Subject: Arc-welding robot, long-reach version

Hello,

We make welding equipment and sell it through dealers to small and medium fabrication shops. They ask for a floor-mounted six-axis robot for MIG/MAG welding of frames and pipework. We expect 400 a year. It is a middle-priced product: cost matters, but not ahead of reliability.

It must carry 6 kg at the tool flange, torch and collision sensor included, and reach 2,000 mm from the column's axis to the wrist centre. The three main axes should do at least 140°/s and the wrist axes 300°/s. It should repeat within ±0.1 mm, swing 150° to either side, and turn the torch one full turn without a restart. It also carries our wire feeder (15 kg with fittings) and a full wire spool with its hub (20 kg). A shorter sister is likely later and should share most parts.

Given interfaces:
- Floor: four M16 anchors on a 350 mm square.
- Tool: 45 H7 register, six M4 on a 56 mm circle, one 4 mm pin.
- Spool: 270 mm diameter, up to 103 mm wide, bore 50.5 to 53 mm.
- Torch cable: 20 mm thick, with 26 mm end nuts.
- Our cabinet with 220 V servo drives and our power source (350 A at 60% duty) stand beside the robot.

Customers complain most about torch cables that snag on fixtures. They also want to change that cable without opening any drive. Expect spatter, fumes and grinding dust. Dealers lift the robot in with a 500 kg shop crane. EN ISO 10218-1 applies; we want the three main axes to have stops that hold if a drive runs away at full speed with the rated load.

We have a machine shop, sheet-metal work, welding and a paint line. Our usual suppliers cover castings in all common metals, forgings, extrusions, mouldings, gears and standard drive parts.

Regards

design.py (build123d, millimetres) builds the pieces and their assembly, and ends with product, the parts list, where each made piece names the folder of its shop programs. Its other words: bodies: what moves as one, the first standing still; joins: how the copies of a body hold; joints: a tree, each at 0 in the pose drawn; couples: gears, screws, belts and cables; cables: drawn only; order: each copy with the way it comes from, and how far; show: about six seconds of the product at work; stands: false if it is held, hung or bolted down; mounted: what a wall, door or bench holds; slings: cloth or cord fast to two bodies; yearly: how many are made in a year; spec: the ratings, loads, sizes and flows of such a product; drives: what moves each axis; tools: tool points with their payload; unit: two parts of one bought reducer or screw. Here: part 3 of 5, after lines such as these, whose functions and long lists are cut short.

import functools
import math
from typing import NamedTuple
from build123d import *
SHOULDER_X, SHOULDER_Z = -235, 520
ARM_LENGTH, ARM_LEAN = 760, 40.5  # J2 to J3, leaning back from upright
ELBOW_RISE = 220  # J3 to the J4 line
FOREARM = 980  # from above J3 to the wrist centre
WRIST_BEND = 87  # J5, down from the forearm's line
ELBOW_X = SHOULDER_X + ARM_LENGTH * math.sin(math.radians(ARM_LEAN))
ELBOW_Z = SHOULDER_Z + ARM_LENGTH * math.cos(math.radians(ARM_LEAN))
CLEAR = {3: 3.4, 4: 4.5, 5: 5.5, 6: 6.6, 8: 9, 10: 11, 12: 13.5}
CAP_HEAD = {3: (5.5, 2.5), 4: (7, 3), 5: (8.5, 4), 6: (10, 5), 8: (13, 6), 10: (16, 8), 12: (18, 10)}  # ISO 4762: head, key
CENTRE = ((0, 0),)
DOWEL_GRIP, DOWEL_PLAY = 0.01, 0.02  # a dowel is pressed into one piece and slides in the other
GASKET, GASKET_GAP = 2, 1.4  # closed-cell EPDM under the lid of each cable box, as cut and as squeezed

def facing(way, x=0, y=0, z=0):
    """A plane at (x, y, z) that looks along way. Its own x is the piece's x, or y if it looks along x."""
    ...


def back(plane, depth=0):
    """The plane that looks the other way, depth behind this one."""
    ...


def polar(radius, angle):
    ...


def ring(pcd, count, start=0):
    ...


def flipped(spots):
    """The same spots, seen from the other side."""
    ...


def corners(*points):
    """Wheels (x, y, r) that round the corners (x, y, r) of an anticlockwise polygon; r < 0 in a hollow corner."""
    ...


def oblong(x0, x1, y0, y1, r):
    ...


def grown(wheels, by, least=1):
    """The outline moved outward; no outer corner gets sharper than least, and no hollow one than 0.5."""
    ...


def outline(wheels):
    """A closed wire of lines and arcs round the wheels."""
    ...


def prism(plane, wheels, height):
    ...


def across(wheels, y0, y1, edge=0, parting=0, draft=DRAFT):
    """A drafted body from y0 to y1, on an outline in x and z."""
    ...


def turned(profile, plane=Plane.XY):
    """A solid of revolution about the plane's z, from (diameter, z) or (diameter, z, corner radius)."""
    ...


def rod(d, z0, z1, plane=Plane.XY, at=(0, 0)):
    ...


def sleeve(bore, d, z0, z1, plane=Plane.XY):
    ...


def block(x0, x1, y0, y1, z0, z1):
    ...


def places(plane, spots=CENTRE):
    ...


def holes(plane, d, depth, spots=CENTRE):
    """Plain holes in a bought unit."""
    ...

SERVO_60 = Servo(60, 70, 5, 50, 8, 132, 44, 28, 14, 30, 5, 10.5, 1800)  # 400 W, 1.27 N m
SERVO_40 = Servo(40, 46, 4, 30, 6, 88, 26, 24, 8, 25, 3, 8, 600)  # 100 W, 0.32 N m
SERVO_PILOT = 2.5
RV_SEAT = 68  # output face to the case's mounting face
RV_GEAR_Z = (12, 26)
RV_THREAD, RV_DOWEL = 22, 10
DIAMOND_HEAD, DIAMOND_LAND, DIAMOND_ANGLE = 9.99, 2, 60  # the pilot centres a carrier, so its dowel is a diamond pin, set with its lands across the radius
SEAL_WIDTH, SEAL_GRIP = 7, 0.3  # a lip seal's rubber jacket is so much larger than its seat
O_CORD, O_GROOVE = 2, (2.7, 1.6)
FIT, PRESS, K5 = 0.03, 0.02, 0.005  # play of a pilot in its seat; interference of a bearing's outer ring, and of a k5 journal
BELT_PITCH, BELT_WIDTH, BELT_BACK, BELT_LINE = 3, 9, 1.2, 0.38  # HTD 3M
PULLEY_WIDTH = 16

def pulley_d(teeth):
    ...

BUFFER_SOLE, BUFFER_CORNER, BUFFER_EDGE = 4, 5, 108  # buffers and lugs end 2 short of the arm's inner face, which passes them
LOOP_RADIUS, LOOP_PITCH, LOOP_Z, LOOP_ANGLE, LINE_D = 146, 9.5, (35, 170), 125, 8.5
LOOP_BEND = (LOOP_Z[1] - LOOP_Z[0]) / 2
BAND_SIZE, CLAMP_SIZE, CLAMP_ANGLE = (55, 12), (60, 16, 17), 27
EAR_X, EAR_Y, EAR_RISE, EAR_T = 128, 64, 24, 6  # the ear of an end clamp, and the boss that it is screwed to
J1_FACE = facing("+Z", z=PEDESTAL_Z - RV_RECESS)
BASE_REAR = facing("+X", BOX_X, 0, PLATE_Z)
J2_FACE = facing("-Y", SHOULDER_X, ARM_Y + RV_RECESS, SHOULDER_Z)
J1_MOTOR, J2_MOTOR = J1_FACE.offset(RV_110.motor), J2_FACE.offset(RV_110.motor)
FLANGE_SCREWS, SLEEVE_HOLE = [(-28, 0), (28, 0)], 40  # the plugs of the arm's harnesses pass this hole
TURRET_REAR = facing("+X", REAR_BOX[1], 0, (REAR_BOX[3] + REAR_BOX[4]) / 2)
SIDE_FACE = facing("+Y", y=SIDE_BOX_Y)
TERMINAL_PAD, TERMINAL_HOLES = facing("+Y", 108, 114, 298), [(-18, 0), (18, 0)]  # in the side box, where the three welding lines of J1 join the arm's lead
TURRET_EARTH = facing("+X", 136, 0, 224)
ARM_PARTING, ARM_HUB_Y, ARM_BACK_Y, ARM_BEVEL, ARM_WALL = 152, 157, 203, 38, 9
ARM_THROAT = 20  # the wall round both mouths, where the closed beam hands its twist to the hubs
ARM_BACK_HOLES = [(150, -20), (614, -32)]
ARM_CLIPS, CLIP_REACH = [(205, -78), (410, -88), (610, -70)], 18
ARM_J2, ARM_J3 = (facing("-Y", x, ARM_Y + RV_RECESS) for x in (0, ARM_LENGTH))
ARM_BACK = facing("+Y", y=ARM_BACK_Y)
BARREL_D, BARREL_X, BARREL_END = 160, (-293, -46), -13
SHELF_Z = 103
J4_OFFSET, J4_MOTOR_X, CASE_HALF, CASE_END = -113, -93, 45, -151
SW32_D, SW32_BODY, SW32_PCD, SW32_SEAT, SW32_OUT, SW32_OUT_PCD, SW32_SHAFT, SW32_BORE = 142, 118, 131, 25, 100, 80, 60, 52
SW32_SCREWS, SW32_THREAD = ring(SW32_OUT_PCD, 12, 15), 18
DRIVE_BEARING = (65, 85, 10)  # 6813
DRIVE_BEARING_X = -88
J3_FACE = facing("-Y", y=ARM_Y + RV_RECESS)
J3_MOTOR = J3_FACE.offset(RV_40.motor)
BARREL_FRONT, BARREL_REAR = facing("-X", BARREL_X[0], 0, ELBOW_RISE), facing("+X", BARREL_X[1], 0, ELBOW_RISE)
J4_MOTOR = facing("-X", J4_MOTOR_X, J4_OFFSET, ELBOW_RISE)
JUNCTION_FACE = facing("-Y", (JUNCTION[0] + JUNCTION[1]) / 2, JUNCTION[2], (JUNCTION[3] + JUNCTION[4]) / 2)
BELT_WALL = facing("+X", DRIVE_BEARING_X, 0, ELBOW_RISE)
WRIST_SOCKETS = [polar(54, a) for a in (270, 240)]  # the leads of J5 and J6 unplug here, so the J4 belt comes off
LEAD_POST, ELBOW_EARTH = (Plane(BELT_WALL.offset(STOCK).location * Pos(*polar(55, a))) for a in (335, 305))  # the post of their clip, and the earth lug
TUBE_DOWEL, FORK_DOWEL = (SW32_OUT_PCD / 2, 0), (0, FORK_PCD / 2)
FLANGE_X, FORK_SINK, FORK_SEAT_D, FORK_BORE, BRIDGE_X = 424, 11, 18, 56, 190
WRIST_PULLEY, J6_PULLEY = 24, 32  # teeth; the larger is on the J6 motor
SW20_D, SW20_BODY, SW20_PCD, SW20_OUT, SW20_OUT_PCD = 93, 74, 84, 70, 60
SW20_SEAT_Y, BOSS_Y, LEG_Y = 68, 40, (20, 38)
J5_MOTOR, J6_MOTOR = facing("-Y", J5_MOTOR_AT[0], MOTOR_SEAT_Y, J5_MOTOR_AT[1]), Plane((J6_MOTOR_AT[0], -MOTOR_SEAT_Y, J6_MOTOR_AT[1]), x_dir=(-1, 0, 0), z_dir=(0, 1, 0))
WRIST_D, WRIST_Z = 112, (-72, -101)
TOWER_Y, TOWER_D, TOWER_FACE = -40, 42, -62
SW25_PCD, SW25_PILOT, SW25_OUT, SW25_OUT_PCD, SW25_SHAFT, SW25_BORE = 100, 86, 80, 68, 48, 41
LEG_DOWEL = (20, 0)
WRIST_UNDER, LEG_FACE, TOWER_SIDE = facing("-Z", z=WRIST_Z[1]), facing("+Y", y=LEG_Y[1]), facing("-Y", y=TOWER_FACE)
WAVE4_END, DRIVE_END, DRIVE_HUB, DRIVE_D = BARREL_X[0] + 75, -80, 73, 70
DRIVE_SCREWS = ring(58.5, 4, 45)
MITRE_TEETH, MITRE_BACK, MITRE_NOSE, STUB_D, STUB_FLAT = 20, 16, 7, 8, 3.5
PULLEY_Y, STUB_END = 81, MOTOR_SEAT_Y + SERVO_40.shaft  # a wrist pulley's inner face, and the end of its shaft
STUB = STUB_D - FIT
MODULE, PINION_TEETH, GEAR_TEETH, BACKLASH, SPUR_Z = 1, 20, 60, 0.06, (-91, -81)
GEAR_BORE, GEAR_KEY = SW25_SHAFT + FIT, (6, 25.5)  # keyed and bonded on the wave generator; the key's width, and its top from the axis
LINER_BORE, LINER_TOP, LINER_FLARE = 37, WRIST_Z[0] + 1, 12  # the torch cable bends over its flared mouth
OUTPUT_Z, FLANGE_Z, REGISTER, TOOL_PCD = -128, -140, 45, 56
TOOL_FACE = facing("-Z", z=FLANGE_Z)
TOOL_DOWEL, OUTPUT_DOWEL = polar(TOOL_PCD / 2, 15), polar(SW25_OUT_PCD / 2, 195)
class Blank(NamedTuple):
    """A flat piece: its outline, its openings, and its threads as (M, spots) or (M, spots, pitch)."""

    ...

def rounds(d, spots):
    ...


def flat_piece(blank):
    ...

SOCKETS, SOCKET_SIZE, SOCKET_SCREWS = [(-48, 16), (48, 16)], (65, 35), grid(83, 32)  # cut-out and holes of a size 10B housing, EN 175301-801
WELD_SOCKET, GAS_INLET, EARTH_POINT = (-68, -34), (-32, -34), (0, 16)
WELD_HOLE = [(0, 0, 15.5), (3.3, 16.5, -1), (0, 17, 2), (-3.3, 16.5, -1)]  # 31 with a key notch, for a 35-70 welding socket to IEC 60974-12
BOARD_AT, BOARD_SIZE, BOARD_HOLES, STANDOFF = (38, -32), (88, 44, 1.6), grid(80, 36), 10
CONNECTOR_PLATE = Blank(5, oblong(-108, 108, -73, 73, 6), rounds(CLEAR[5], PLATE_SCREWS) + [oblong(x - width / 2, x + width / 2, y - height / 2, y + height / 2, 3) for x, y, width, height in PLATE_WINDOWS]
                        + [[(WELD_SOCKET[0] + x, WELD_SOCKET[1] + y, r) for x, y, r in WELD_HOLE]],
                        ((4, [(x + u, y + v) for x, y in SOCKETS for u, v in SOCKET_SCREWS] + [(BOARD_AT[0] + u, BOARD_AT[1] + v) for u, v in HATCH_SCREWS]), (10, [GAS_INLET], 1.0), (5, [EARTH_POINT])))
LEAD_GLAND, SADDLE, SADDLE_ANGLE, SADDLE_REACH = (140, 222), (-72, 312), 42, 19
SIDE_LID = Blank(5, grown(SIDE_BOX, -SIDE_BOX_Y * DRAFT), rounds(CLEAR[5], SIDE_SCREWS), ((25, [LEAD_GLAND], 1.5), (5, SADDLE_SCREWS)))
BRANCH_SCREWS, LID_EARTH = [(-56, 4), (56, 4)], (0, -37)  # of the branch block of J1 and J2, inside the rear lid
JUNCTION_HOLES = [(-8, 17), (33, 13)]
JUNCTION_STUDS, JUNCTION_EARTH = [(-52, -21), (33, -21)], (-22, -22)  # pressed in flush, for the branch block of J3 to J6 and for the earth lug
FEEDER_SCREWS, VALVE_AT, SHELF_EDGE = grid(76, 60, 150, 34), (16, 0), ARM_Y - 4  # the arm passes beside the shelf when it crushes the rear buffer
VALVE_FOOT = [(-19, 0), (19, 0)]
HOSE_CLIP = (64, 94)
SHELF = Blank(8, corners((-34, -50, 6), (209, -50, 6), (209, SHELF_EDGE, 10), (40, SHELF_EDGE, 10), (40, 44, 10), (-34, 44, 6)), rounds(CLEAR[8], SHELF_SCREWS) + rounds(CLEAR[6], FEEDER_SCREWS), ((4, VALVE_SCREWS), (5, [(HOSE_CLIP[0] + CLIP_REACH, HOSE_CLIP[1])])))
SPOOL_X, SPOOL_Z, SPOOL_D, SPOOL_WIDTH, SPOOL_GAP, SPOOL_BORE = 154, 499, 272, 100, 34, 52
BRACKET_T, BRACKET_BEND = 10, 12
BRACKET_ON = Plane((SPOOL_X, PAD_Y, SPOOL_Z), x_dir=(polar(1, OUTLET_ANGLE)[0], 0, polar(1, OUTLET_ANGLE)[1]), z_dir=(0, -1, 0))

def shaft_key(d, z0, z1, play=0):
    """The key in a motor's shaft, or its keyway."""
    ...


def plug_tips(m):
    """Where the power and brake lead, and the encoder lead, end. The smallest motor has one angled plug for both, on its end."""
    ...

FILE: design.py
def servo_housing(m):
    half = m.side / 2
    with BuildPart() as housing:
        with BuildSketch() as flange:
            Rectangle(m.side, m.side)
            chamfer(flange.vertices(), m.side * 0.088)
        extrude(amount=m.body)
        with BuildSketch(Plane.XY.offset(m.flange)):
            with GridLocations(m.side, m.side, 2, 2):
                RectangleRounded(2 * m.notch, 2 * m.notch, m.notch / 4)
        extrude(amount=m.body, mode=Mode.SUBTRACT)
        if m.side > 100:  # cooling flutes, and the seam and screws of the end shield
            with PolarLocations(0, 4):
                add([block(half - 3, half + 1, y * m.side - 2, y * m.side + 2, m.flange + 8, m.body * 0.72) for y in (-0.27, -0.21, -0.15, 0.15, 0.21, 0.27)], mode=Mode.SUBTRACT)
                add([block(half - 0.8, half + 1, -half, half, z, z + 1) for z in (m.flange + 2, m.body * 0.95)], mode=Mode.SUBTRACT)
            holes(facing("+Z", z=m.body), m.side / 20, 4, ring(m.side * 1.02, 4, 60))
        add(rod(m.pilot - FIT, -SERVO_PILOT, 0))
        add(prism(Plane.XY.offset(m.body), oblong(-m.cap_d / 2 - 1, half * 0.8, -m.cap_d / 2 - 1, m.cap_d / 2 + 1, m.cap_d / 5), m.cap * 0.7))
        add(turned([(0, m.body), (m.cap_d, m.body), (m.cap_d, m.body + m.cap, 2), (0, m.body + m.cap)]))
        if m == SERVO_40:
            tip = plug_tips(m)[0]
            add([rod(12, m.body + m.cap, tip.Z + 6), rod(10, 0, tip.X, facing("+X", z=tip.Z))])
        else:  # each plug on its square base
            d = m.side * 0.12 + 6
            for tip, top in zip(plug_tips(m), (half + 2, half * 0.8 + 3)):
                add([rod(d, m.side * 0.3, tip.X, facing("+X", z=tip.Z)), block(m.side * 0.3, top, -d / 2 - 1, d / 2 + 1, tip.Z - d / 2 - 1, tip.Z + d / 2 + 1)])
        holes(facing("+Z", z=m.flange), CLEAR[m.screw], m.flange, m.bolts)
        add([rod(m.side * 0.76, m.flange + 2, m.body * 0.93), rod(m.shaft_d + 0.05, -SERVO_PILOT, m.body + 2), rod(m.cap_d - 8, m.body + 2, m.body + m.cap - 4)], mode=Mode.SUBTRACT)
    return housing.part


def servo_winding(m):
    return sleeve(m.side * 0.46, m.side * 0.76, m.flange + 6, m.body * 0.64)


def servo_brake(m):
    return sleeve(m.shaft_d + 0.2, m.side * 0.76, m.body * 0.72, m.body * 0.93)


def servo_encoder(m):
    return sleeve(m.shaft_d / 2 + 0.2, m.cap_d - 8, m.body + 2, m.body + m.cap * 0.6)


def servo_rotor(m):
    d = m.shaft_d - (FIT if m.shaft_d < 10 else 0)
    with BuildPart() as rotor:
        add(turned([(0, -m.shaft), (d - 0.6, -m.shaft), (d, 0.3 - m.shaft), (d, m.flange + 2.05), (m.side * 0.44, m.flange + 2.05), (m.side * 0.44, m.body * 0.64), (d, m.body * 0.64), (d, m.body + 1), (d / 2, m.body + 1), (d / 2, m.body + m.cap * 0.6), (0, m.body + m.cap * 0.6)]))
        if m.shaft_d < 10:
            add(block(STUB_FLAT, d, -d, d, -m.shaft, -8), mode=Mode.SUBTRACT)
        else:
            add(shaft_key(d, 3 - m.shaft, -14))
        holes(facing("-Z", z=-m.shaft), m.end_screw, 3 * m.end_screw)
    return rotor.part


# ================================================================ bought: cycloidal reducers; teeth and pins not drawn
RV_BEARINGS, RV_DISCS, RV_CRANK_D = ((14, 30), (63, 76)), ((33, 46), (47, 60)), 13


def o_groove(d, z, way):
    return sleeve(d - O_GROOVE[0], d + O_GROOVE[0], z, z + way * O_GROOVE[1])


def rv_posts(rv):
    return ring(rv.carrier * 0.6, 3, 60)


def rv_hub_z(rv, m):
    return rv.motor - m.shaft - 7


def rv_case(rv):
    race, top = rv.carrier + 12, RV_SEAT - rv.flange
    (a, b), (c, d) = RV_BEARINGS
    with BuildPart() as case:
        add(turned([(rv.carrier + 0.1, 4), (rv.body - 2, 4), (rv.body, 5), (rv.body, top), (rv.d - 2, top), (rv.d, top + 1), (rv.d, RV_SEAT), (rv.pilot - FIT, RV_SEAT), (rv.pilot - FIT, rv.length - 0.5), (rv.pilot - 1, rv.length), (race - 8, rv.length),
                    (race - 8, d), (race, d), (race, c), (rv.carrier + 4, c), (rv.carrier + 4, b), (race, b), (race, a), (rv.carrier + 0.1, a)]))
        holes(facing("+Z", z=RV_SEAT), CLEAR[rv.case_screw], rv.flange, rv.case_bolts)
        add(o_groove(rv.pilot - 9, rv.length, -1), mode=Mode.SUBTRACT)
    return case.part


def rv_carrier(rv, m):
    journal, (low, high) = rv.carrier - 14, (RV_DISCS[0][0] - 1, RV_DISCS[1][1] + 1)
    with BuildPart() as carrier:
        add(turned([(0, 0), (rv.carrier - 1, 0), (rv.carrier - FIT, 0.5), (rv.carrier - FIT, 13.95), (journal, 13.95), (journal, low), (0, low)]))
        add([rod(rv.carrier * 0.18, low, high, at=spot) for spot in rv_posts(rv)])
        add(turned([(0, high), (journal, high), (journal, 76.05), (journal + 8, 76.05), (journal + 8, rv.length - 1), (0, rv.length - 1)]))
        cranks = ring(2 * rv.crank, 3)
        add([rod(2 * rv.crank - rv.gear + 1, 0, RV_GEAR_Z[1] + 1, at=spot) for spot in cranks], mode=Mode.SUBTRACT)
        add([rod(RV_CRANK_D, 0, 74, at=spot) for spot in cranks], mode=Mode.SUBTRACT)
        add([rod(rv.gear + 4, 0, rv.length), rod(rv.hub + 4, high, rv.length), o_groove(rv.carrier - 9, 0, 1)], mode=Mode.SUBTRACT)
        holes(facing("-Z"), rv.out_screw, RV_THREAD, flipped(rv.out_bolts))
        holes(facing("-Z"), RV_DOWEL + DOWEL_PLAY, RV_DOWEL + 1, [rv.dowel])
    return carrier.part


def rv_crank(rv):
    planet = 2 * rv.crank - rv.gear - 0.4
    return turned([(0, RV_GEAR_Z[0]), (planet, RV_GEAR_Z[0]), (planet, RV_GEAR_Z[1]), (RV_CRANK_D, RV_GEAR_Z[1]), (RV_CRANK_D, 74), (0, 74)])


def rv_disc(rv):
    with BuildPart() as disc:
        with BuildSketch():
            Circle(rv.carrier / 2 + 1.5)
            Circle(rv.hub / 2 + 2, mode=Mode.SUBTRACT)
            with Locations(*rv_posts(rv)):
                Circle(rv.carrier * 0.09 + 2, mode=Mode.SUBTRACT)
            with PolarLocations(rv.crank, 3):
                Circle(RV_CRANK_D / 2, mode=Mode.SUBTRACT)
        extrude(amount=RV_DISCS[0][1] - RV_DISCS[0][0])
    return disc.part


def rv_bearing(rv, k):
    return sleeve(rv.carrier - 13.95, rv.carrier + 12, *RV_BEARINGS[k])


def rv_input(rv, m):
    low, end = rv_hub_z(rv, m), rv.motor - m.shaft
    with BuildPart() as gear:
        add(turned([(CLEAR[m.end_screw], RV_GEAR_Z[0]), (rv.gear, RV_GEAR_Z[0]), (rv.gear, low), (rv.hub - 3, low), (rv.hub, low + 3), (rv.hub, rv.motor - 6), (m.shaft_d + FIT, rv.motor - 6), (m.shaft_d + FIT, end), (CLEAR[m.end_screw], end)]))
        add(shaft_key(m.shaft_d, end, rv.motor, 0.02), mode=Mode.SUBTRACT)
    return gear.part


def lip_seal(shaft, seat, width=SEAL_WIDTH):
    """Rotary shaft seal, DIN 3760 A, open toward -z."""
    wall = min((seat - shaft) / 7, 2)
    return turned([(seat + SEAL_GRIP, 0), (seat + SEAL_GRIP, width - 1), (seat - 0.5, width), (shaft + wall / 2, width), (shaft, wall), (shaft + 1.5 * wall, wall / 2), (shaft + 1.5 * wall, width - wall), (seat - 2 * wall, width - wall), (seat - 2 * wall, 0)])


# ================================================================ bought: strain-wave units; teeth not drawn
SW32_FLANGE, SW20_FLANGE, SW25_HEIGHT, SW25_SINK = 17, 6, 25, 8


def make_sw32_case():
    """z = 0 at the front of the barrel."""
    top = SW32_FLANGE - SW32_SEAT
    with BuildPart() as case:
        add(turned([(SW32_OUT + 0.05, -1), (120, -1), (120, top), (SW32_D - FIT, top), (SW32_D - FIT, 0.5 - SW32_SEAT), (SW32_D - 1, -SW32_SEAT), (SW32_BODY, -SW32_SEAT), (SW32_BODY, -61), (SW32_SHAFT + 0.05, -61), (SW32_SHAFT + 0.05, -55.05), (84.3, -55.05), (84.3, -40), (SW32_OUT + 0.05, -40)]))
        holes(facing("+Z", z=top), CLEAR[5], SW32_FLANGE, ring(SW32_PCD, 12, 15))
    return case.part


def make_sw32_output():
    with BuildPart() as output:
        add(turned([(SW32_BORE, 3), (SW32_OUT - 1, 3), (SW32_OUT - FIT, 2.5), (SW32_OUT - FIT, -22), (84, -22), (84, -55), (82, -55), (82, -22), (SW32_SHAFT + 0.05, -22), (SW32_SHAFT + 0.05, -5.95), (SW32_BORE, -5.95)]))
        holes(facing("+Z", z=3), 6, SW32_THREAD, SW32_SCREWS)
        holes(facing("+Z", z=3), 6 + DOWEL_PLAY, 7, [TUBE_DOWEL])
    return output.part


def make_sw32_wave():
    end = BARREL_X[0] - WAVE4_END
    return turned([(SW32_BORE, -6), (SW32_SHAFT - FIT, -6), (SW32_SHAFT - FIT, -42), (81.8, -42), (81.8, -55), (SW32_SHAFT - FIT, -55), (SW32_SHAFT - FIT, end), (SW32_BORE, end)])


def make_sw20_case():
    """z as the fork's y."""
    top = SW20_SEAT_Y + SW20_FLANGE
    with BuildPart() as case:
        add(turned([(68.05, BOSS_Y + 1), (SW20_BODY - 1, BOSS_Y + 1), (SW20_BODY - FIT, BOSS_Y + 1.5), (SW20_BODY - FIT, SW20_SEAT_Y), (SW20_D, SW20_SEAT_Y), (SW20_D, top), (71.05, top), (71.05, top - 3.05), (68.05, top - 3.05)]))
        holes(facing("+Z", z=top), CLEAR[4], SW20_FLANGE, ring(SW20_PCD, 8, 22.5))
    return case.part


def make_sw20_output():
    face, top = LEG_Y[1] - 2, SW20_SEAT_Y + SW20_FLANGE
    with BuildPart() as output:
        add(turned([(0, face), (SW20_OUT - 1, face), (SW20_OUT - FIT, face + 0.5), (SW20_OUT - FIT, BOSS_Y + 0.95), (68, BOSS_Y + 0.95), (68, top - 3), (71, top - 3), (71, top), (12.05, top), (12.05, 64.05), (50, 64.05), (50, 47.95), (0, 47.95)]))
        holes(facing("+Z", z=top), CLEAR[3], top - face, ring(SW20_OUT_PCD, 12, 15))
        holes(facing("-Z", z=face), 4 + DOWEL_PLAY, 5, [LEG_DOWEL])
    return output.part


def make_sw20_wave():
    with BuildPart() as wave:
        add(turned([(0, 48), (49.8, 48), (49.8, 64), (12, 64), (12, PULLEY_Y - 0.3), (STUB, PULLEY_Y - 0.3), (STUB, STUB_END), (0, STUB_END)]))
        add(block(STUB_FLAT, 6, -6, 6, PULLEY_Y, STUB_END), mode=Mode.SUBTRACT)
        holes(facing("+Z", z=STUB_END), 3, 9)
    return wave.part


def make_sw25_case():
    """z = 0 under the wrist's ring, +z toward the tool."""
    with BuildPart() as case:
        add(turned([(SW25_SHAFT + 6.05, -2.8), (SW25_PILOT - FIT, -2.8), (SW25_PILOT - FIT, 0), (WRIST_D, 0), (WRIST_D, SW25_HEIGHT - 1), (WRIST_D - 2, SW25_HEIGHT), (SW25_OUT + 0.02, SW25_HEIGHT), (SW25_OUT + 0.02, 11.95), (66.3, 11.95), (66.3, 0.95), (SW25_SHAFT + 6.05, 0.95)]))
        holes(facing("+Z", z=SW25_HEIGHT), CLEAR[4], SW25_HEIGHT, ring(SW25_PCD, 6))
        holes(facing("+Z", z=SW25_HEIGHT), 7.5, SW25_SINK, ring(SW25_PCD, 6))
        holes(facing("-X", -WRIST_D / 2, 0, 9), 4, 2)  # its plugged grease hole
    return case.part


def make_sw25_output():
    face = WRIST_Z[1] - OUTPUT_Z
    with BuildPart() as output:
        add(turned([(SW25_BORE, face), (SW25_OUT - 1, face), (SW25_OUT - FIT, face - 0.5), (SW25_OUT - FIT, 12), (66, 12), (66, 1), (64, 1), (64, 12), (SW25_SHAFT + 0.05, 12), (SW25_SHAFT + 0.05, 20.05), (SW25_BORE, 20.05)]))
        holes(facing("+Z", z=face), 4, 11, ring(SW25_OUT_PCD, 6, 30))
        holes(facing("+Z", z=face), 4 + DOWEL_PLAY, 5, flipped([OUTPUT_DOWEL]))
    return output.part


def make_sw25_wave():
    top, shoulder = WRIST_Z[1] - SPUR_Z[1], WRIST_Z[1] - SPUR_Z[0]
    with BuildPart() as wave:
        add(turned([(SW25_BORE, top), (SW25_SHAFT, top), (SW25_SHAFT, shoulder), (SW25_SHAFT + 6, shoulder), (SW25_SHAFT + 6, 1), (63.8, 1), (63.8, 10), (SW25_SHAFT, 10), (SW25_SHAFT, 20), (SW25_BORE, 20)]))
        add(block(SW25_SHAFT / 2 - 2, GEAR_KEY[1], (FIT - GEAR_KEY[0]) / 2, (GEAR_KEY[0] - FIT) / 2, top + 1, shoulder))
    return wave.part


# ================================================================ bought: belts, pulleys, gears, bearings
J4_PULLEYS, J4_BELT, J4_BELT_X = (36, 72), 390, -72


def pulley_blank(teeth, flanges, web=0):
    """An HTD 3M pulley from z = 0, with its grooves. A driven one has only the inner flange, so the belt slides on over its end."""
    d = pulley_d(teeth)
    with BuildPart() as pulley:
        with BuildSketch():
            Circle(d / 2)
            with PolarLocations(d / 2 - 0.3, teeth):
                Circle(0.9, mode=Mode.SUBTRACT)
        extrude(amount=PULLEY_WIDTH)
        add([rod(d + 4, z, z + 2) for z in (0, PULLEY_WIDTH - 2)[:flanges]])
        if web:
            add(rod(d - 4, PULLEY_WIDTH, PULLEY_WIDTH + web))
    return pulley.part


def flat_bore(z0, z1):
    return rod(STUB_D, z0, z1) - block(STUB_FLAT + 0.02, 6, -6, 6, min(z0, z1) - 1, max(z0, z1) + 1)

def wrist_pulley(flanges, teeth=WRIST_PULLEY):
    with BuildPart() as pulley:
        add(pulley_blank(teeth, flanges))
        add([flat_bore(0, STUB_END - PULLEY_Y), rod(CLEAR[3], 0, PULLEY_WIDTH)], mode=Mode.SUBTRACT)
    return pulley.part


def make_j4_motor_pulley():
    depth = J4_MOTOR_X + SERVO_60.shaft - J4_BELT_X + PULLEY_WIDTH / 2
    with BuildPart() as pulley:
        add(pulley_blank(J4_PULLEYS[0], 2, 4))
        add([rod(SERVO_60.shaft_d + FIT, 0, depth), shaft_key(SERVO_60.shaft_d, 0, depth, 0.02), rod(CLEAR[5], 0, 24)], mode=Mode.SUBTRACT)
    return pulley.part


def make_j4_pulley():
    start = J4_BELT_X - PULLEY_WIDTH / 2
    with BuildPart() as pulley:
        add(pulley_blank(J4_PULLEYS[1], 1))
        add(rod(DRIVE_D, DRIVE_BEARING_X - start, 0))
        add([rod(DRIVE_BEARING[0] + FIT, -9, DRIVE_END - start), rod(SW32_BORE, 0, PULLEY_WIDTH)], mode=Mode.SUBTRACT)
        holes(facing("+Z", z=PULLEY_WIDTH), CLEAR[3], PULLEY_WIDTH, DRIVE_SCREWS)
    return pulley.part


def belt(teeth, other, centre):
    """Round a pulley at the origin and another at centre."""
    wheels = [(0, 0, pulley_d(teeth) / 2), (*centre, pulley_d(other) / 2)]
    with BuildPart() as band:
        with BuildSketch():
            add(Face(outline(grown(wheels, BELT_BACK)), [outline(wheels)]))
        extrude(amount=BELT_WIDTH / 2, both=True)
    return band.part


def make_mitre_gear():
    """Module 1, the cone's apex at the origin and the hub toward +z."""
    pitch, step, lean = MITRE_TEETH * MODULE / 2, 360 / MITRE_TEETH, math.sqrt(0.5)
    flank = [(-1.3, 0.86), (0, 0.72), (0.9, 0.3)]  # height above the pitch cone, half thickness
    heel = [Vector(pitch + h * lean, way * t, pitch - h * lean) for way, order in ((-1, 1), (1, -1)) for h, t in flank[::order]]
    tooth = Solid.make_loft([Wire.make_polygon([p * f for p in heel]) for f in (0.72, 1)], ruled=True)
    with BuildPart() as gear:
        add(turned([(0, MITRE_NOSE), (11, MITRE_NOSE), (13.1, 7.8), (18.3, 10.85), (16, 12.5), (13, 12.5), (13, MITRE_BACK), (0, MITRE_BACK)]))
        add([tooth.rotate(Axis.Z, step * k) for k in range(MITRE_TEETH)])
        add([flat_bore(MITRE_NOSE + 1.5, MITRE_BACK), rod(CLEAR[3], 0, MITRE_BACK)], mode=Mode.SUBTRACT)
    return gear.part


def bearing_rings(size):
    """Inner and outer ring of a ball bearing."""
    bore, d, width = size
    return sleeve(bore, bore + 0.32 * (d - bore), 0, width), sleeve(bore + 0.32 * (d - bore) + 0.04, d, 0, width)


# ================================================================ bought: collision sensor and torch, z as the wrist's
# A pin, a key and a flat clock plate, sensor and neck in turn, so the torch goes back one way only
SENSOR_Z, SENSOR_FLOOR, SENSOR_SPIGOT, NECK_Z, NECK_D, NECK_BEND = -153, -209, 76, -261, 16.5, 21
NECK_KNEE, NECK_LENGTH, NOZZLE_LENGTH = -316, 66, 76
NOZZLE_ON = Plane((0, 0, NECK_KNEE), x_dir=(0, 1, 0), z_dir=(polar(1, NECK_BEND - 90)[0], 0, polar(1, NECK_BEND - 90)[1])).offset(NECK_LENGTH)
SENSOR_SET_SCREWS = [Plane((*polar(43, a), SENSOR_Z + 3.5), z_dir=(*polar(1, a), 0)) for a in (60, 180, 300)]
STEM_PINS, NECK_FLAT = ring(66, 3), 6
COLLAR_SCREW = facing("+Y", 15, 4, NECK_Z - 8)


def make_sensor_plate():
    with BuildPart() as plate:
        add(turned([(LINER_BORE + 1, FLANGE_Z + 3), (REGISTER - FIT, FLANGE_Z + 3), (REGISTER - FIT, FLANGE_Z), (76, FLANGE_Z), (76, FLANGE_Z - 3), (86, FLANGE_Z - 3), (86, SENSOR_Z), (SENSOR_SPIGOT, SENSOR_Z), (SENSOR_SPIGOT, SENSOR_Z + 7), (LINER_BORE + 1, SENSOR_Z + 7)]))
        add(block(34, 39, -2, 2, SENSOR_Z + 4, SENSOR_Z + 7))
        holes(TOOL_FACE.offset(6), CLEAR[4], 6, ring(TOOL_PCD, 6))
        holes(TOOL_FACE.offset(4), 4 - DOWEL_GRIP, 4, [TOOL_DOWEL])
        for plane in SENSOR_SET_SCREWS:
            holes(plane, 4, 6)
    return plate.part


def make_sensor_housing():
    spigot = SENSOR_SPIGOT - FIT
    with BuildPart() as housing:
        add(turned([(64, SENSOR_Z + 7), (spigot - 1, SENSOR_Z + 7), (spigot, SENSOR_Z + 6.5), (spigot, SENSOR_Z), (73, SENSOR_Z), (73, -167, 6), (96, -184, 3), (96, -215, 2), (50, -215), (50, SENSOR_FLOOR), (88, SENSOR_FLOOR), (88, -186), (64, -170), (40, -170), (40, -166), (64, -166)]))
        add(block(30, 39, -2 - DOWEL_PLAY / 2, 2 + DOWEL_PLAY / 2, SENSOR_Z + 3.8, SENSOR_Z + 7), mode=Mode.SUBTRACT)
        holes(facing("+Z", z=SENSOR_FLOOR), 5 + DOWEL_PLAY, 3.5, STEM_PINS)
        for plane in SENSOR_SET_SCREWS:
            holes(plane, 4.2, 6)
    return housing.part


def make_sensor_stem():
    with BuildPart() as stem:
        add(turned([(10, -156), (22, -156), (22, -203), (82, -203), (82, SENSOR_FLOOR), (46, SENSOR_FLOOR), (46, -216), (58, -219), (58, -222), (50, -223), (56, -229), (48, -232), (48, -254, 1), (19, -254), (19, NECK_Z), (14, NECK_Z), (14, NECK_Z + 16), (10, NECK_Z + 16)]))
        add([rod(5, SENSOR_FLOOR - 3, SENSOR_FLOOR, at=pin) for pin in STEM_PINS])
        add(block(NECK_FLAT, 7.5, -4, 4, NECK_Z + 4, NECK_Z + 16))
    return stem.part


def make_sensor_spring():
    return sleeve(46, 56, -203, -170)


def make_sensor_switch():
    return block(30, 38, -8, 8, -203, -189)


def make_torch_neck():
    with BuildPart() as neck:
        with BuildLine() as path:
            FilletPolyline((0, 0, NECK_Z), (0, 0, NECK_KNEE), tuple(NOZZLE_ON.origin), radius=80)
        with BuildSketch(Plane.XY.offset(NECK_Z)):
            Circle(NECK_D / 2)
            Circle(2, mode=Mode.SUBTRACT)
        sweep(path=path.line)
        add([sleeve(4, 14 - FIT, NECK_Z, NECK_Z + 14), sleeve(4, 11, 0, 34, NOZZLE_ON)])
        add(block(NECK_FLAT - DOWEL_PLAY, 8, -8, 8, NECK_Z + 3.5, NECK_Z + 14), mode=Mode.SUBTRACT)
    return neck.part


def make_torch_collar():
    """The slit end of the sensor's stem, which its screw draws shut on the neck."""
    with BuildPart() as collar:
        add(prism(Plane.XY.offset(NECK_Z - 16), [(0, 0, 11.5), (18, -5, 2), (18, 5, 2)], 16))
        add([rod(NECK_D, NECK_Z - 16, NECK_Z), block(0, 21, -0.6, 0.6, NECK_Z - 16, NECK_Z)], mode=Mode.SUBTRACT)
        add([rod(7.5, 0, 8, COLLAR_SCREW), rod(CLEAR[4], -4, 0, COLLAR_SCREW), rod(4, -14, -4, COLLAR_SCREW)], mode=Mode.SUBTRACT)
    return collar.part


def make_gas_nozzle():
    return turned([(11, 0), (17.5, 0), (17.5, NOZZLE_LENGTH - 20), (13.5, NOZZLE_LENGTH), (11.5, NOZZLE_LENGTH), (14.5, NOZZLE_LENGTH - 20), (14.5, 20), (11, 20)], NOZZLE_ON)


def make_contact_tip():
    return turned([(1.4, 34), (8, 34), (8, NOZZLE_LENGTH - 12), (5, NOZZLE_LENGTH - 2), (1.4, NOZZLE_LENGTH - 2)], NOZZLE_ON)


# ================================================================ bought: feeder and gas valve, in the elbow's x, y and z
SHELF_TOP = SHELF_Z + SHELF.thickness
FEEDER_Z, FEEDER_X, FEEDER_Y = SHELF_TOP + 22, (76, 228), (-22, 16)
FEED_ROLLS = [(119, ELBOW_RISE - 17), (185, ELBOW_RISE - 17)]
FEEDER_OUT = Vector(50, 0, ELBOW_RISE)
FEEDER_IN = Plane((200, -30, 176), z_dir=(0.75, -0.5, -0.44))
FEEDER_AXIS, FEEDER_FLOOR = facing("+Y", 146, 0, 208), facing("-Y", y=-8)
GEARBOX_SCREWS, FOOT_SCREWS = [(152, 246), (118, 168), (174, 168)], [(136, 63), (166, 63)]
FOOT_SINK, FOOT_BORE = 15, 11  # the foot screws are at welding potential: their heads lie deep, under insulating caps


def make_feeder_foot():
    with BuildPart() as foot:
        add(prism(Plane.XY.offset(SHELF_TOP), oblong(100, 200, -18, SHELF_EDGE, 5), 12))
        add(block(116, 186, -14, 100, SHELF_TOP + 12, FEEDER_Z))
        add([across(corners((102, SHELF_TOP + 11, 0.7), (198, SHELF_TOP + 11, 0.7), (185, FEEDER_Z, 1), (117, FEEDER_Z, 1)), y, y + 4, draft=0) for y in (-12, 32, 92)])
        for d, depth, spots in ((6, 12, FEEDER_SCREWS), (FOOT_BORE, FOOT_SINK, FOOT_SCREWS), (CLEAR[6], 22, FOOT_SCREWS)):
            holes(facing("-Z", z=SHELF_TOP), d, depth, flipped(spots))
    return foot.part


def make_foot_cap():
    return turned([(0, 0), (FOOT_BORE + 0.08, 0), (FOOT_BORE + 0.08, 7), (FOOT_BORE - 0.6, 8), (8, 8), (8, 3), (0, 3)])


def make_feeder_frame():
    (x0, x1), (y0, y1) = FEEDER_X, FEEDER_Y
    with BuildPart() as frame:
        add(across(corners((x0 + 6, FEEDER_Z, 26), (x1 - 6, FEEDER_Z, 26), (x1 - 6, 256, 6), (x0 + 6, 256, 6)), y0, y1, 3, y1, 0))
        add(across(corners((x0 + 14, FEEDER_Z + 22, 14), (x1 - 14, FEEDER_Z + 22, 14), (x1 - 14, 262, 3), (x0 + 14, 262, 3)), y0 - 1, -8, draft=0), mode=Mode.SUBTRACT)
        for way, (x, z) in zip((-1, 1), FEED_ROLLS):  # pressure arms, each with its screw and knob
            post = x + way * 34
            add(across([(x, z + 35, 15), (post, z + 42, 8)][::way], y0 - 2, -8, draft=0))
            add(turned([(0, z + 4), (20, z + 4), (20, z + 30), (12, z + 30), (12, z + 56), (15, z + 56), (15, z + 74), (21, z + 76), (21, z + 102), (0, z + 102)], Plane((post, -6, 0))))
        add(turned([(0, FEEDER_OUT.X), (22, FEEDER_OUT.X), (22, 62), (30, 62), (30, x0 + 10), (0, x0 + 10)], facing("+X", z=ELBOW_RISE)))
        add(rod(20, -30, 0, FEEDER_IN))
        holes(FEEDER_FLOOR, CLEAR[6], 24, GEARBOX_SCREWS)
        for x, z in FEED_ROLLS:  # each roll's axle, with its retaining knob
            axle = facing("-Y", x, -8, z)
            add(rod(38, 0, 34, axle), mode=Mode.SUBTRACT)
            add(turned([(0, 0), (14, 0), (14, 13), (20, 13), (20, 17), (30, 17), (30, 29, 3), (0, 29)], axle))
    return frame.part


def make_feed_roll():
    return turned([(14, 0), (37, 0), (37, 7), (35, 8), (37, 9), (37, 13), (14, 13)])


def make_feeder_motor():
    with BuildPart() as motor:
        add(turned([(0, FEEDER_Y[1]), (132, FEEDER_Y[1]), (132, 42, 8), (96, 44), (96, 104), (150, 106), (150, 124), (136, 128), (128, 138, 4), (56, 138), (50, 146), (0, 146)], FEEDER_AXIS))
        add([rod(14, 106, 124, FEEDER_AXIS, spot) for spot in ring(152, 4, 20)])
        add(block(122, 180, 30, 96, FEEDER_Z, 168))
        holes(FEEDER_FLOOR.offset(-24), 6, 14, GEARBOX_SCREWS)
        holes(facing("-Z", z=FEEDER_Z), 6, 14, flipped(FOOT_SCREWS))
    return motor.part


def make_valve_body():
    with BuildPart() as valve:
        add(prism(Plane.XY, oblong(-25, 25, -10, 10, 3), 3))
        add([block(-13, 13, -12, 12, 3, 34), rod(13, -20, 24, facing("+Y", z=22))])
        holes(facing("+Z", z=3), CLEAR[4], 3, VALVE_FOOT)
    return valve.part


def make_valve_coil():
    return turned([(0, 34), (24, 34), (24, 62, 2), (0, 62)])


# ================================================================ bought: wire spool on its braked hub, z from the bracket
SPOOL_END, SPOOL_WELL, DRIVE_PIN = SPOOL_GAP + SPOOL_WIDTH, 136, 44.5
SPOOL_HUB = 80  # this spool's hub lies sunk in its well
SPINDLE, NUT_THREAD, NUT_SHANK, NUT_HEAD = 50, 42, 30, 20


def make_hub_axle():
    return turned([(12, 0), (56, 0), (56, SPOOL_GAP - 12), (24, SPOOL_GAP - 12), (24, SPOOL_END - 30), (30, SPOOL_END - 30), (30, SPOOL_END - 24), (0, SPOOL_END - 24), (0, 26), (12, 26)])


def make_hub_sleeve():
    """Spindle and drive pin for a spool to EN ISO 544: bore 50.5 to 53, pin hole 10, up to 103 wide."""
    step = SPOOL_GAP + SPOOL_HUB - NUT_SHANK - 2
    with BuildPart() as hub:
        add(turned([(24.05, SPOOL_GAP - 12), (100, SPOOL_GAP - 12), (100, SPOOL_GAP), (SPINDLE, SPOOL_GAP), (SPINDLE, step - 1), (SPINDLE - 2, step), (NUT_THREAD, step), (NUT_THREAD, SPOOL_END + 2), (31, SPOOL_END + 2), (31, SPOOL_END - 30), (24.05, SPOOL_END - 30)]))
        add(rod(9.5, SPOOL_GAP, SPOOL_GAP + 15, at=(DRIVE_PIN, 0)))
    return hub.part


def make_hub_nut():
    """Its shank enters the spool's bore, so it has its whole thread on the widest spool too."""
    with BuildPart() as nut:
        with BuildSketch(Plane.XY.offset(SPOOL_GAP + SPOOL_HUB)) as head:
            RegularPolygon(38, 6, rotation=30)
            Circle(NUT_THREAD / 2, mode=Mode.SUBTRACT)
        extrude(head.sketch, amount=NUT_HEAD)
        add(sleeve(NUT_THREAD, SPINDLE, SPOOL_GAP + SPOOL_HUB - NUT_SHANK, SPOOL_GAP + SPOOL_HUB))
    return nut.part


def make_spool():
    with BuildPart() as spool:
        add(turned([(SPOOL_WELL, SPOOL_GAP), (SPOOL_D, SPOOL_GAP), (SPOOL_D, SPOOL_GAP + 5), (SPOOL_WELL + 16, SPOOL_GAP + 5), (SPOOL_WELL + 16, SPOOL_END - 5), (SPOOL_D, SPOOL_END - 5), (SPOOL_D, SPOOL_END), (SPOOL_WELL + 14, SPOOL_END), (SPOOL_WELL + 12, SPOOL_END - 2), (SPOOL_WELL, SPOOL_END - 2)]))
        with BuildSketch(Plane.XY.offset(SPOOL_GAP)):
            Circle(SPOOL_BORE / 2 + 5)
            for angle in (0, 60, 120):
                Rectangle(SPOOL_WELL + 4, 4, rotation=angle)
            with PolarLocations(DRIVE_PIN, 2):  # for the hub's drive pin
                Circle(10)
                Circle(5.5, mode=Mode.SUBTRACT)
            Circle(SPOOL_BORE / 2, mode=Mode.SUBTRACT)
        extrude(amount=SPOOL_HUB)
    return spool.part


def make_wire_coil():
    return sleeve(SPOOL_WELL + 16, 226, SPOOL_GAP + 5, SPOOL_END - 5)


# ================================================================ bought: cable fittings and fasteners
# The sleeve (NW 29, bore 29) holds lines of 14, 11, 7 and 6, and its branch (NW 14, bore 14.2) the last two.
# Both are divisible conduit, and their fittings are in halves, so the lines are laid in with their plugs on; the halves are drawn as one
LEAD_D, SLEEVE_D, HOSE_D, GAS_D, FEEDER_LEAD_D = 17, 34.5, 18.5, 6, 7
CLIP_WALL = 3.5
SLEEVE_BEND, SLEEVE_RADIUS = 55, 42  # the turret's fitting turns the sleeve away from the arm
SLEEVE_NOSE = Plane(Pos(0, SLEEVE_RADIUS, 5) * Rot(-SLEEVE_BEND, 0, 0) * Pos(0, -SLEEVE_RADIUS, 0))
BRANCH_Y, BRANCH_HALF, HOSE_STUB = 156.5, 25, 56  # the Y-piece in the arm, where the feeder's hose leaves the sleeve
HOSE_OUT = Plane((-BRANCH_HALF, 0, 0), x_dir=(0, 1, 0), z_dir=(polar(1, -35)[0], 0, polar(1, -35)[1])).offset(HOSE_STUB)


class Plug(NamedTuple):
    """A locking IP67 plug on a potted block. Round ones carry drive power, and size is their diameter; oblong ones carry signals. key: where its key stands, in degrees."""

    x: float
    y: float
    size: object
    key: int


# No two plugs of a block have the same shell and key. 22: M17, 4 poles of 20 A and a brake pair; at J3 to J6 also a screened insert for the encoder. 28: M23, 16 poles
BRANCH_PLUGS = {
    "J2 power": Plug(-69, 21, 22, 0), "J2 encoder": Plug(-46, 21, (14, 20), 90), "arm power": Plug(-21, 21, 28, 90), "arm signals": Plug(7, 21, (20, 32), 90),
    "feeder": Plug(27, 21, (14, 26), 90), "J1 encoder": Plug(45, 21, (14, 20), 270), "J1 power": Plug(68, 21, 22, 180),
    "wrist supply": Plug(-65, -15, 22, 45), "J1 supply": Plug(-39, -15, 22, 135), "J2 supply": Plug(-13, -15, 22, 225), "J3 supply": Plug(13, -15, 22, 315),
    "encoders": Plug(39, -15, (22, 22), 0), "controls": Plug(66, -15, (22, 22), 90),
}
JUNCTION_PLUGS = {"J6": Plug(-51, 4, 22, 45), "J5": Plug(-25, 4, 22, 135), "arm power": Plug(3, 4, 28, 90), "arm signals": Plug(31, 4, (20, 32), 90)}
BLOCK_DEPTH, PLUG_LENGTH = 14, 28
JUNCTION_GAP, NECK, NECK_LENGTH_OUT = 2, 17, 14  # the sockets of J3 and J4 stand out through the junction lid's two holes, where the grommets seal on them
MOTOR_PLUG_KEYS = {"J3": 0, "J4": 270}
WRIST_SOCKET_KEYS, WRIST_SOCKET_HEIGHT = {"J5": 0, "J6": 90}, 24
POST_HEIGHT, LEAD_BUNDLE = 36, 12
WELD_SHELL, WELD_FRONT, WELD_BACK, WELD_END, WELD_SHANK = 40, 28, -13, -26, 16
TERMINAL_SIZE = (64, 36, 40)


def fitting(thread, length, af, d, height, bore):
    """A screw-in fitting: thread toward -z, then a hexagon and a round nose."""
    with BuildPart() as part:
        with BuildSketch():
            RegularPolygon(af / 2, 6, major_radius=False)
        extrude(amount=min(height, af / 3))
        add([rod(thread, -length, 0), rod(d, 0, height)])
        if bore:
            add(rod(bore, -length, height), mode=Mode.SUBTRACT)
    return part.part


def flange_plate():
    (left, _), (right, _) = FLANGE_SCREWS
    return flat_piece(Blank(5, [(left, 0, 8), (0, -1, 25), (right, 0, 8), (0, 1, 25)], rounds(SLEEVE_D + 0.5, CENTRE) + rounds(CLEAR[5], FLANGE_SCREWS)))


def make_sleeve_flange():
    with BuildPart() as flange:
        add([flange_plate(), turned([(SLEEVE_D + 0.5, 5), (SLEEVE_D + 9, 5), (SLEEVE_D + 7, 16), (SLEEVE_D + 0.5, 16)])])
    return flange.part


def make_sleeve_bend():
    with BuildPart() as bend:
        add(flange_plate())
        with BuildSketch(Plane.XY.offset(5)):
            Circle(SLEEVE_D / 2 + 3.5)
            Circle((SLEEVE_D + 0.5) / 2, mode=Mode.SUBTRACT)
        revolve(axis=Axis((0, SLEEVE_RADIUS, 5), (-1, 0, 0)), revolution_arc=SLEEVE_BEND)
    return bend.part


def make_sleeve_branch():
    """The sleeve along x, and a pad toward +y for its screw."""
    along, pad = facing("+X"), facing("+Y", y=ARM_BACK_Y - ARM_THROAT - BRANCH_Y)
    with BuildPart() as branch:
        add([rod(SLEEVE_D + 5, -BRANCH_HALF, BRANCH_HALF, along), rod(HOSE_D + 5, 14 - HOSE_STUB, 0, HOSE_OUT), rod(14, -16, 0, pad)])
        add([rod(SLEEVE_D + 0.4, -BRANCH_HALF, BRANCH_HALF, along), rod(HOSE_D + 0.4, 10 - HOSE_STUB, 0, HOSE_OUT)], mode=Mode.SUBTRACT)
        holes(pad, 5, 8)
    return branch.part


def lead_clamp(d, *screws, width=14):
    """A rubber-lined band that grips a lead of diameter d, which runs along x; its screws at these y."""
    rise, half = d / 2 + CLIP_WALL, width / 2
    loop = facing("+X", z=rise)
    with BuildPart() as clamp:
        add([block(-half, half, min(0, *screws) - 6, max(0, *screws) + 6, 0, 2), rod(2 * rise - 0.2, -half, half, loop)])
        add(rod(d, -half, half, loop), mode=Mode.SUBTRACT)
        holes(facing("+Z", z=2), CLEAR[5], 2, [(0, y) for y in screws])
    return clamp.part


def loop_frame(side, radius, along):
    """A place on a J1 loop, and the way that the loop heads there. along: degrees round the rolling bend, from 0 to 180; before and after it, degrees round the pedestal."""
    roll = min(max(along, 0), 180)
    angle = LOOP_ANGLE - abs(along - roll) + math.degrees(polar(LOOP_BEND, roll)[1] / radius)
    ahead, up = polar(1, roll)
    (x, y), (dx, dy) = polar(radius, angle), polar(ahead, angle + 90)
    return Vector(x, side * y, LOOP_Z[0] + LOOP_BEND * (1 - ahead)), Vector(dx, side * dy, up)


def band_section(along, width, height):
    (inner, _), (middle, way), (outer, _) = (loop_frame(1, LOOP_RADIUS + k * width / 2, along) for k in (-1, 0, 1))
    half = (outer - inner).length / 2
    return Plane((inner + outer) / 2, x_dir=outer - inner, z_dir=way) * outline(oblong(-half, half, -height / 2, height / 2, 2))


def make_cable_band():
    """A flat, curved sleeve of coated webbing with a pocket for each line. A support chain in each edge holds up its upper run and sets its bend; pockets and chains are drawn as one room"""
    run = LOOP_ANGLE - CLAMP_ANGLE
    with BuildPart() as band:
        for size, past, mode in ((BAND_SIZE, 3, Mode.ADD), ((5 * LOOP_PITCH, LINE_D + 0.5), 5, Mode.SUBTRACT)):
            before = [-run - past, *(-run * k / 8 for k in range(7, 0, -1))]
            stations = [*before, *range(0, 181, 20), *(180 - along for along in before[::-1])]
            add(Solid.make_loft([band_section(along, *size) for along in stations]), mode=mode)
    return band.part


def end_clamp(side):
    """Its two halves are screwed shut on the end of a band, at z = 0, and grip the lines in it; they are drawn as one"""
    (width, length, height), at = CLAMP_SIZE, facing("+Y").rotated((0, 0, side * CLAMP_ANGLE)).shift_origin((*polar(LOOP_RADIUS, side * CLAMP_ANGLE), 0))
    ear = facing("+X", EAR_X, side * EAR_Y, EAR_RISE)
    with BuildPart() as clamp:
        add(prism(at.offset(-length / 2), oblong(-width / 2, width / 2, -height / 2, height / 2, 2), length))
        add(prism(ear, oblong(-10, 10, -EAR_RISE, 10, 4), EAR_T))
        add(prism(at.offset(-length), oblong(-BAND_SIZE[0] / 2, BAND_SIZE[0] / 2, -BAND_SIZE[1] / 2, BAND_SIZE[1] / 2, 2), 2 * length), mode=Mode.SUBTRACT)
        holes(ear.offset(EAR_T), CLEAR[8], EAR_T)
    return clamp.part


def make_socket_shell():
    """The front insulator of the welding socket: keyed in the plate, with a hexagon that keeps the contact from turning."""
    plate = CONNECTOR_PLATE.thickness
    with BuildPart() as shell:
        add(turned([(0, -plate - 4), (22, -plate - 4), (22, 0), (WELD_SHELL, 0), (WELD_SHELL - 2, WELD_FRONT, 2), (0, WELD_FRONT)]))
        add(prism(Plane.XY.offset(0.4 - plate), grown(WELD_HOLE, -0.2), plate - 0.4))
        add([hexagon(22.2, 3, WELD_FRONT), rod(WELD_SHANK + 0.2, WELD_BACK, 3)], mode=Mode.SUBTRACT)
    return shell.part


def make_socket_back_shell():
    plate = CONNECTOR_PLATE.thickness
    return turned([(WELD_SHANK + 0.2, WELD_BACK), (WELD_SHELL - 2, WELD_BACK, 1), (WELD_SHELL - 2, -plate), (22.2, -plate), (22.2, -plate - 4.5), (WELD_SHANK + 0.2, -plate - 4.5)])


def make_welding_socket():
    """The brass contact, with the 13 mm bore of the twist lock."""
    with BuildPart() as contact:
        add([hexagon(22, 3, WELD_FRONT - 4), rod(WELD_SHANK, WELD_END, 3)])
        holes(facing("+Z", z=WELD_FRONT - 4), 13, 19)
        holes(facing("-Z", z=WELD_END), 8, 16)
    return contact.part


def make_welding_lug():
    """An angled lug; the three welding lines are crimped in its barrel, which points along +z."""
    with BuildPart() as lug:
        add([prism(Plane.XY, [(0, 0, 9), (0, 17, 8)], 3), rod(16, 0, 22, at=(0, 18))])
        add([rod(8.4, 0, 3), rod(12, 3, 22, at=(0, 18))], mode=Mode.SUBTRACT)
    return lug.part


def make_welding_terminal():
    """A shrouded one-pole block; its four conductors enter on the +y side."""
    width, height, depth = TERMINAL_SIZE
    with BuildPart() as terminal:
        add(prism(Plane.XY, oblong(-width / 2, width / 2, -height / 2, height / 2, 4), depth))
        holes(facing("+Z", z=depth), CLEAR[5], depth, TERMINAL_HOLES)
        holes(facing("+Z", z=depth), 10, depth - 6, TERMINAL_HOLES)
    return terminal.part


def make_socket():
    """Heavy-duty panel socket, keyed."""
    width, height = SOCKET_SIZE
    with BuildPart() as socket:
        add(prism(Plane.XY, oblong(-46.5, 46.5, -21.5, 21.5, 4), 4))
        add(prism(Plane.XY.offset(-14), oblong(1 - width / 2, width / 2 - 1, 1 - height / 2, height / 2 - 1, 3), 40))
        add(prism(Plane.XY.offset(12), corners((-26, -11, 2), (26, -11, 2), (26, 11, 2), (-20, 11, 2), (-26, 5, 2)), 15), mode=Mode.SUBTRACT)
        holes(facing("+Z", z=4), CLEAR[4], 4, SOCKET_SCREWS)
    return socket.part


def keyed_shell(plug, z0, z1):
    """The outside of a plug, with the rib that marks its key."""
    at = Plane.XY.offset(z0).shift_origin((plug.x, plug.y, z0))
    if isinstance(plug.size, tuple):
        width, height = plug.size
        shell, reach = prism(at, oblong(-width / 2, width / 2, -height / 2, height / 2, 3), z1 - z0), plug.size[plug.key // 90 % 2] / 2
    else:
        shell, reach = rod(plug.size, 0, z1 - z0, at), plug.size / 2
    return shell + at.location * Rot(0, 0, plug.key) * block(0, reach + 1, -1.5, 1.5, 0, z1 - z0)


def make_branch_block():
    """Behind z = 0, with a plug for each lead."""
    with BuildPart() as branch:
        add(prism(Plane.XY.offset(-BLOCK_DEPTH), oblong(-81, 81, -28, 39, 5), BLOCK_DEPTH))
        add([keyed_shell(plug, -BLOCK_DEPTH - PLUG_LENGTH, -BLOCK_DEPTH) for plug in BRANCH_PLUGS.values()])
        holes(Plane.XY, 4, 10, BRANCH_SCREWS)
    return branch.part


def make_junction_block():
    """Behind z = 0, with an ear for each stud of the lid, and two sockets that look outward."""
    floor = -JUNCTION_GAP - BLOCK_DEPTH
    with BuildPart() as branch:
        add(prism(Plane.XY.offset(floor), oblong(-63, 44, -14, 28, 5), BLOCK_DEPTH))
        add([prism(Plane.XY.offset(-4), oblong(x - 6, x + 6, y - 6, -6, 2), 4) for x, y in JUNCTION_STUDS])
        add([keyed_shell(plug, floor - PLUG_LENGTH, floor) for plug in JUNCTION_PLUGS.values()])
        add([rod(NECK, -JUNCTION_GAP, NECK_LENGTH_OUT, at=hole) for hole in JUNCTION_HOLES])
        holes(Plane.XY, CLEAR[4], 4, JUNCTION_STUDS)
    return branch.part


def motor_plug(name):
    """Its ring screws on a socket that ends at z = 0, and its back nut grips the motor's two leads."""
    with BuildPart() as plug:
        add(keyed_shell(Plug(0, 0, 22, MOTOR_PLUG_KEYS[name]), -8, PLUG_LENGTH - 8))
        holes(facing("-Z", z=-8), NECK, 8)
    return plug.part


def wrist_socket(name):
    with BuildPart() as socket:
        add([fitting(16, 15, 18, 12, 6, 0), keyed_shell(Plug(0, 0, 15, WRIST_SOCKET_KEYS[name]), 6, WRIST_SOCKET_HEIGHT)])
    return socket.part


def make_earth_lug():
    """A ring terminal with a toothed eye; its barrel points along +y."""
    with BuildPart() as lug:
        add([prism(Plane.XY, [(0, 0, 5), (0, 9, 2.5)], 1), rod(5, 8, 16, facing("+Y", z=2.6))])
        add(rod(5.3, 0, 1), mode=Mode.SUBTRACT)
    return lug.part


def hex_nut(d):
    """ISO 4032; the M16 is a thin one."""
    af, height = {4: (7, 3.2), 5: (8, 4.7), 16: (24, 8)}[d]
    with BuildPart() as nut:
        with BuildSketch():
            RegularPolygon(af / 2, 6, major_radius=False)
            Circle(d / 2, mode=Mode.SUBTRACT)
        extrude(amount=height)
    return nut.part


def clinch_stud(d, length):
    """Its head lies flush in the sheet, at z = 0."""
    return turned([(0, 0), (d, 0), (d, length - 0.12 * d), (0.76 * d, length), (0, length)])


def grommet(hole, wall, bore):
    """Its collar on z = 0, and a lip that springs out behind the wall."""
    return turned([(bore, -wall - 1.2), (hole - 0.5, -wall - 1.2), (hole + 1.4, -wall), (hole, -wall), (hole, 0), (hole + 5, 0), (hole + 4, 2), (bore, 2)])


def end_bush(bore, d):
    """A rubber cuff that is pushed over the end of a tube, at z = 0, and covers its edge."""
    return turned([(d - 1.2, -7), (d + 3, -7), (d + 3, 2, 1.5), (bore - 0.4, 2, 1.5), (bore - 0.4, 0), (d - 1.2, 0)])


def hex_post(d, af, stud, height, depth):
    """A standoff: a stud toward -z, and a thread in its top."""
    with BuildPart() as post:
        add([hexagon(af, 0, height), rod(d, -stud, 0)])
        holes(facing("+Z", z=height), d, depth)
    return post.part


def make_stop_buffer():
    """Polyurethane on a steel stud."""
    return turned([(0, -8), (5, -8), (5, 0), (20, 0), (18, 20, 2), (0, 20)])


def block_buffer(size):
    with BuildPart() as buffer:
        with BuildSketch():
            RectangleRounded(size.length, size.width, BUFFER_CORNER)
        extrude(amount=size.height)
        fillet(buffer.edges().group_by(Axis.Z)[-1], 2)
        holes(facing("+Z", z=size.height), CLEAR[6], size.height, size.screws)
        holes(facing("+Z", z=size.height), 11, size.height - BUFFER_SOLE, size.screws)
    return buffer.part


@functools.cache
def dowel(d):
    """ISO 2338, twice as long as it is thick."""
    return turned([(0, 0), (0.8 * d, 0), (d, 0.1 * d), (d, 1.9 * d), (0.8 * d, 2 * d), (0, 2 * d)])


def diamond_pin(d):
    """A locating pin, twice as long as it is thick, with a grinding groove under its head. The head is relieved to two lands, toward +y and -y."""
    slope = math.tan(math.radians(DIAMOND_ANGLE / 2))
    half = (DIAMOND_LAND + d * slope) / 2
    with BuildPart() as pin:
        add(turned([(0, 0), (0.8 * d, 0), (d, 0.1 * d), (d, d), (0.9 * d, d), (0.9 * d, 1.2 * d), (DIAMOND_HEAD, 1.2 * d), (DIAMOND_HEAD, 1.9 * d), (0.8 * d, 2 * d), (0, 2 * d)]))
        with BuildSketch(Plane.XY.offset(d)):
            Circle(d)
            Polygon((half, 0), (0, half / slope), (-half, 0), (0, -half / slope), align=None, mode=Mode.SUBTRACT)
        extrude(amount=d, mode=Mode.SUBTRACT)
    return pin.part


def o_ring(d):
    """Round the groove of diameter d."""
    return Solid.make_torus(d / 2, O_CORD / 2)


def hexagon(af, z0, z1):
    return Solid.extrude(Face(Wire.make_polygon([(*polar(af / math.sqrt(3), 60 * k), z0) for k in range(6)])), (0, 0, z1 - z0))


@functools.cache
def cap_screw(d, length):
    """ISO 4762."""
    head, key = CAP_HEAD[d]
    return turned([(0, -length), (d - 1, -length), (d, 0.5 - length), (d, 0), (head, 0), (head, 0.9 * d), (head - 0.2 * d, d), (0, d)]) - hexagon(key, 0.45 * d, d)


@functools.cache
def button_screw(d, length):
    """ISO 7380."""
    head, key = 1.9 * d, {3: 2, 4: 2.5, 5: 3}[d]
    return turned([(0, -length), (d - 0.8, -length), (d, 0.4 - length), (d, 0), (head, 0), (head, 0.08 * d), (0.9 * head, 0.22 * d), (key * 1.25, 0.55 * d), (0, 0.55 * d)]) - hexagon(key, 0.2 * d, d)


@functools.cache
def set_screw(d, length):
    """ISO 4026."""
    return turned([(0, -length), (d - 1, -length), (d, 0.5 - length), (d, 0), (0, 0)]) - hexagon(d / 2, -0.45 * d, 0)


ARM_AT = Pos(SHOULDER_X, 0, SHOULDER_Z) * Rot(0, ARM_LEAN - 90, 0)
ELBOW_AT = Pos(ELBOW_X, 0, ELBOW_Z)
J4_AT = ELBOW_AT * BARREL_FRONT.location
TUBE_AT = J4_AT * Pos(0, 0, 1)
FORK_AT = Pos(ELBOW_X - FOREARM, 0, ELBOW_Z + ELBOW_RISE)
WRIST_AT = FORK_AT * Rot(0, 90 - WRIST_BEND, 0)
J1_AT, J2_AT, J3_AT = J1_FACE.location, J2_FACE.location, ELBOW_AT * J3_FACE.location
J2_OUT, J3_OUT = ARM_AT * ARM_J2.location, ARM_AT * ARM_J3.location
M1_AT, M2_AT, M3_AT = J1_MOTOR.location, J2_MOTOR.location, ELBOW_AT * J3_MOTOR.location
M4_AT = ELBOW_AT * J4_MOTOR.location * Rot(0, 0, 90)
M5_AT, M6_AT = FORK_AT * J5_MOTOR.location * Rot(0, 0, -90), FORK_AT * J6_MOTOR.location * Rot(0, 0, -90)
DRIVE_AT = ELBOW_AT * facing("+X", z=ELBOW_RISE).location
J5_AT, J5_OUT, J6_AT = FORK_AT * facing("+Y").location, WRIST_AT * facing("+Y").location, WRIST_AT * WRIST_UNDER.location
CROSS_AT, TOWER_AT = WRIST_AT * facing("-Y").location, WRIST_AT * Pos(0, TOWER_Y, 0)
PLATE_AT, BRACKET_AT = BASE_REAR.location, BRACKET_ON.location
HUB_AT = BRACKET_AT * Pos(0, 0, BRACKET_T)
HATCH_AT = PLATE_AT * Pos(*BOARD_AT, CONNECTOR_PLATE.thickness)
BOARD_ON = HATCH_AT * back(Plane.XY).location
JUNCTION_AT, REAR_LID_AT = ELBOW_AT * JUNCTION_FACE.offset(GASKET_GAP).location, TURRET_REAR.offset(GASKET_GAP).location
EARTHS_AT = [PLATE_AT * back(Plane.XY.shift_origin((*EARTH_POINT, 0))).location, TURRET_EARTH.location * Rot(0, 0, 180), ELBOW_AT * ELBOW_EARTH.location * Rot(0, 0, 115),
             REAR_LID_AT * Pos(*LID_EARTH) * Rot(180, 0, 90), JUNCTION_AT * Pos(*JUNCTION_EARTH) * Rot(180, 0, -90)]
LID_OUTSIDE = SIDE_FACE.offset(GASKET_GAP + SIDE_LID.thickness)
SIDE_LID_AT = back(LID_OUTSIDE).location
SADDLE_AT = places(LID_OUTSIDE, flipped([SADDLE]))[0] * Rot(0, 0, 90 - SADDLE_ANGLE)
WELD_AT = PLATE_AT * Pos(*WELD_SOCKET, CONNECTOR_PLATE.thickness)
WELD_LUG_AT = WELD_AT * Pos(0, 0, WELD_END) * Rot(180, 0, 180)

WRIST_SOCKETS_AT = [ELBOW_AT * place for place in places(BELT_WALL, WRIST_SOCKETS)]
LEAD_CLIP_AT = ELBOW_AT * LEAD_POST.offset(POST_HEIGHT).location * Rot(0, 0, 65) * Pos(0, 15)
HOSE_CLIP_AT = ELBOW_AT * Pos(*HOSE_CLIP, SHELF_TOP) * Rot(0, 0, 90)
FORK_BUSH_AT = FORK_AT * facing("+X", FLANGE_X + 4).location
CLIPS_AT = [ARM_AT * place for place in places(ARM_BACK, flipped(ARM_CLIPS))]
BRANCH_AT = ARM_AT * Pos(ARM_BACK_HOLES[1][0], BRANCH_Y, ARM_BACK_HOLES[1][1])
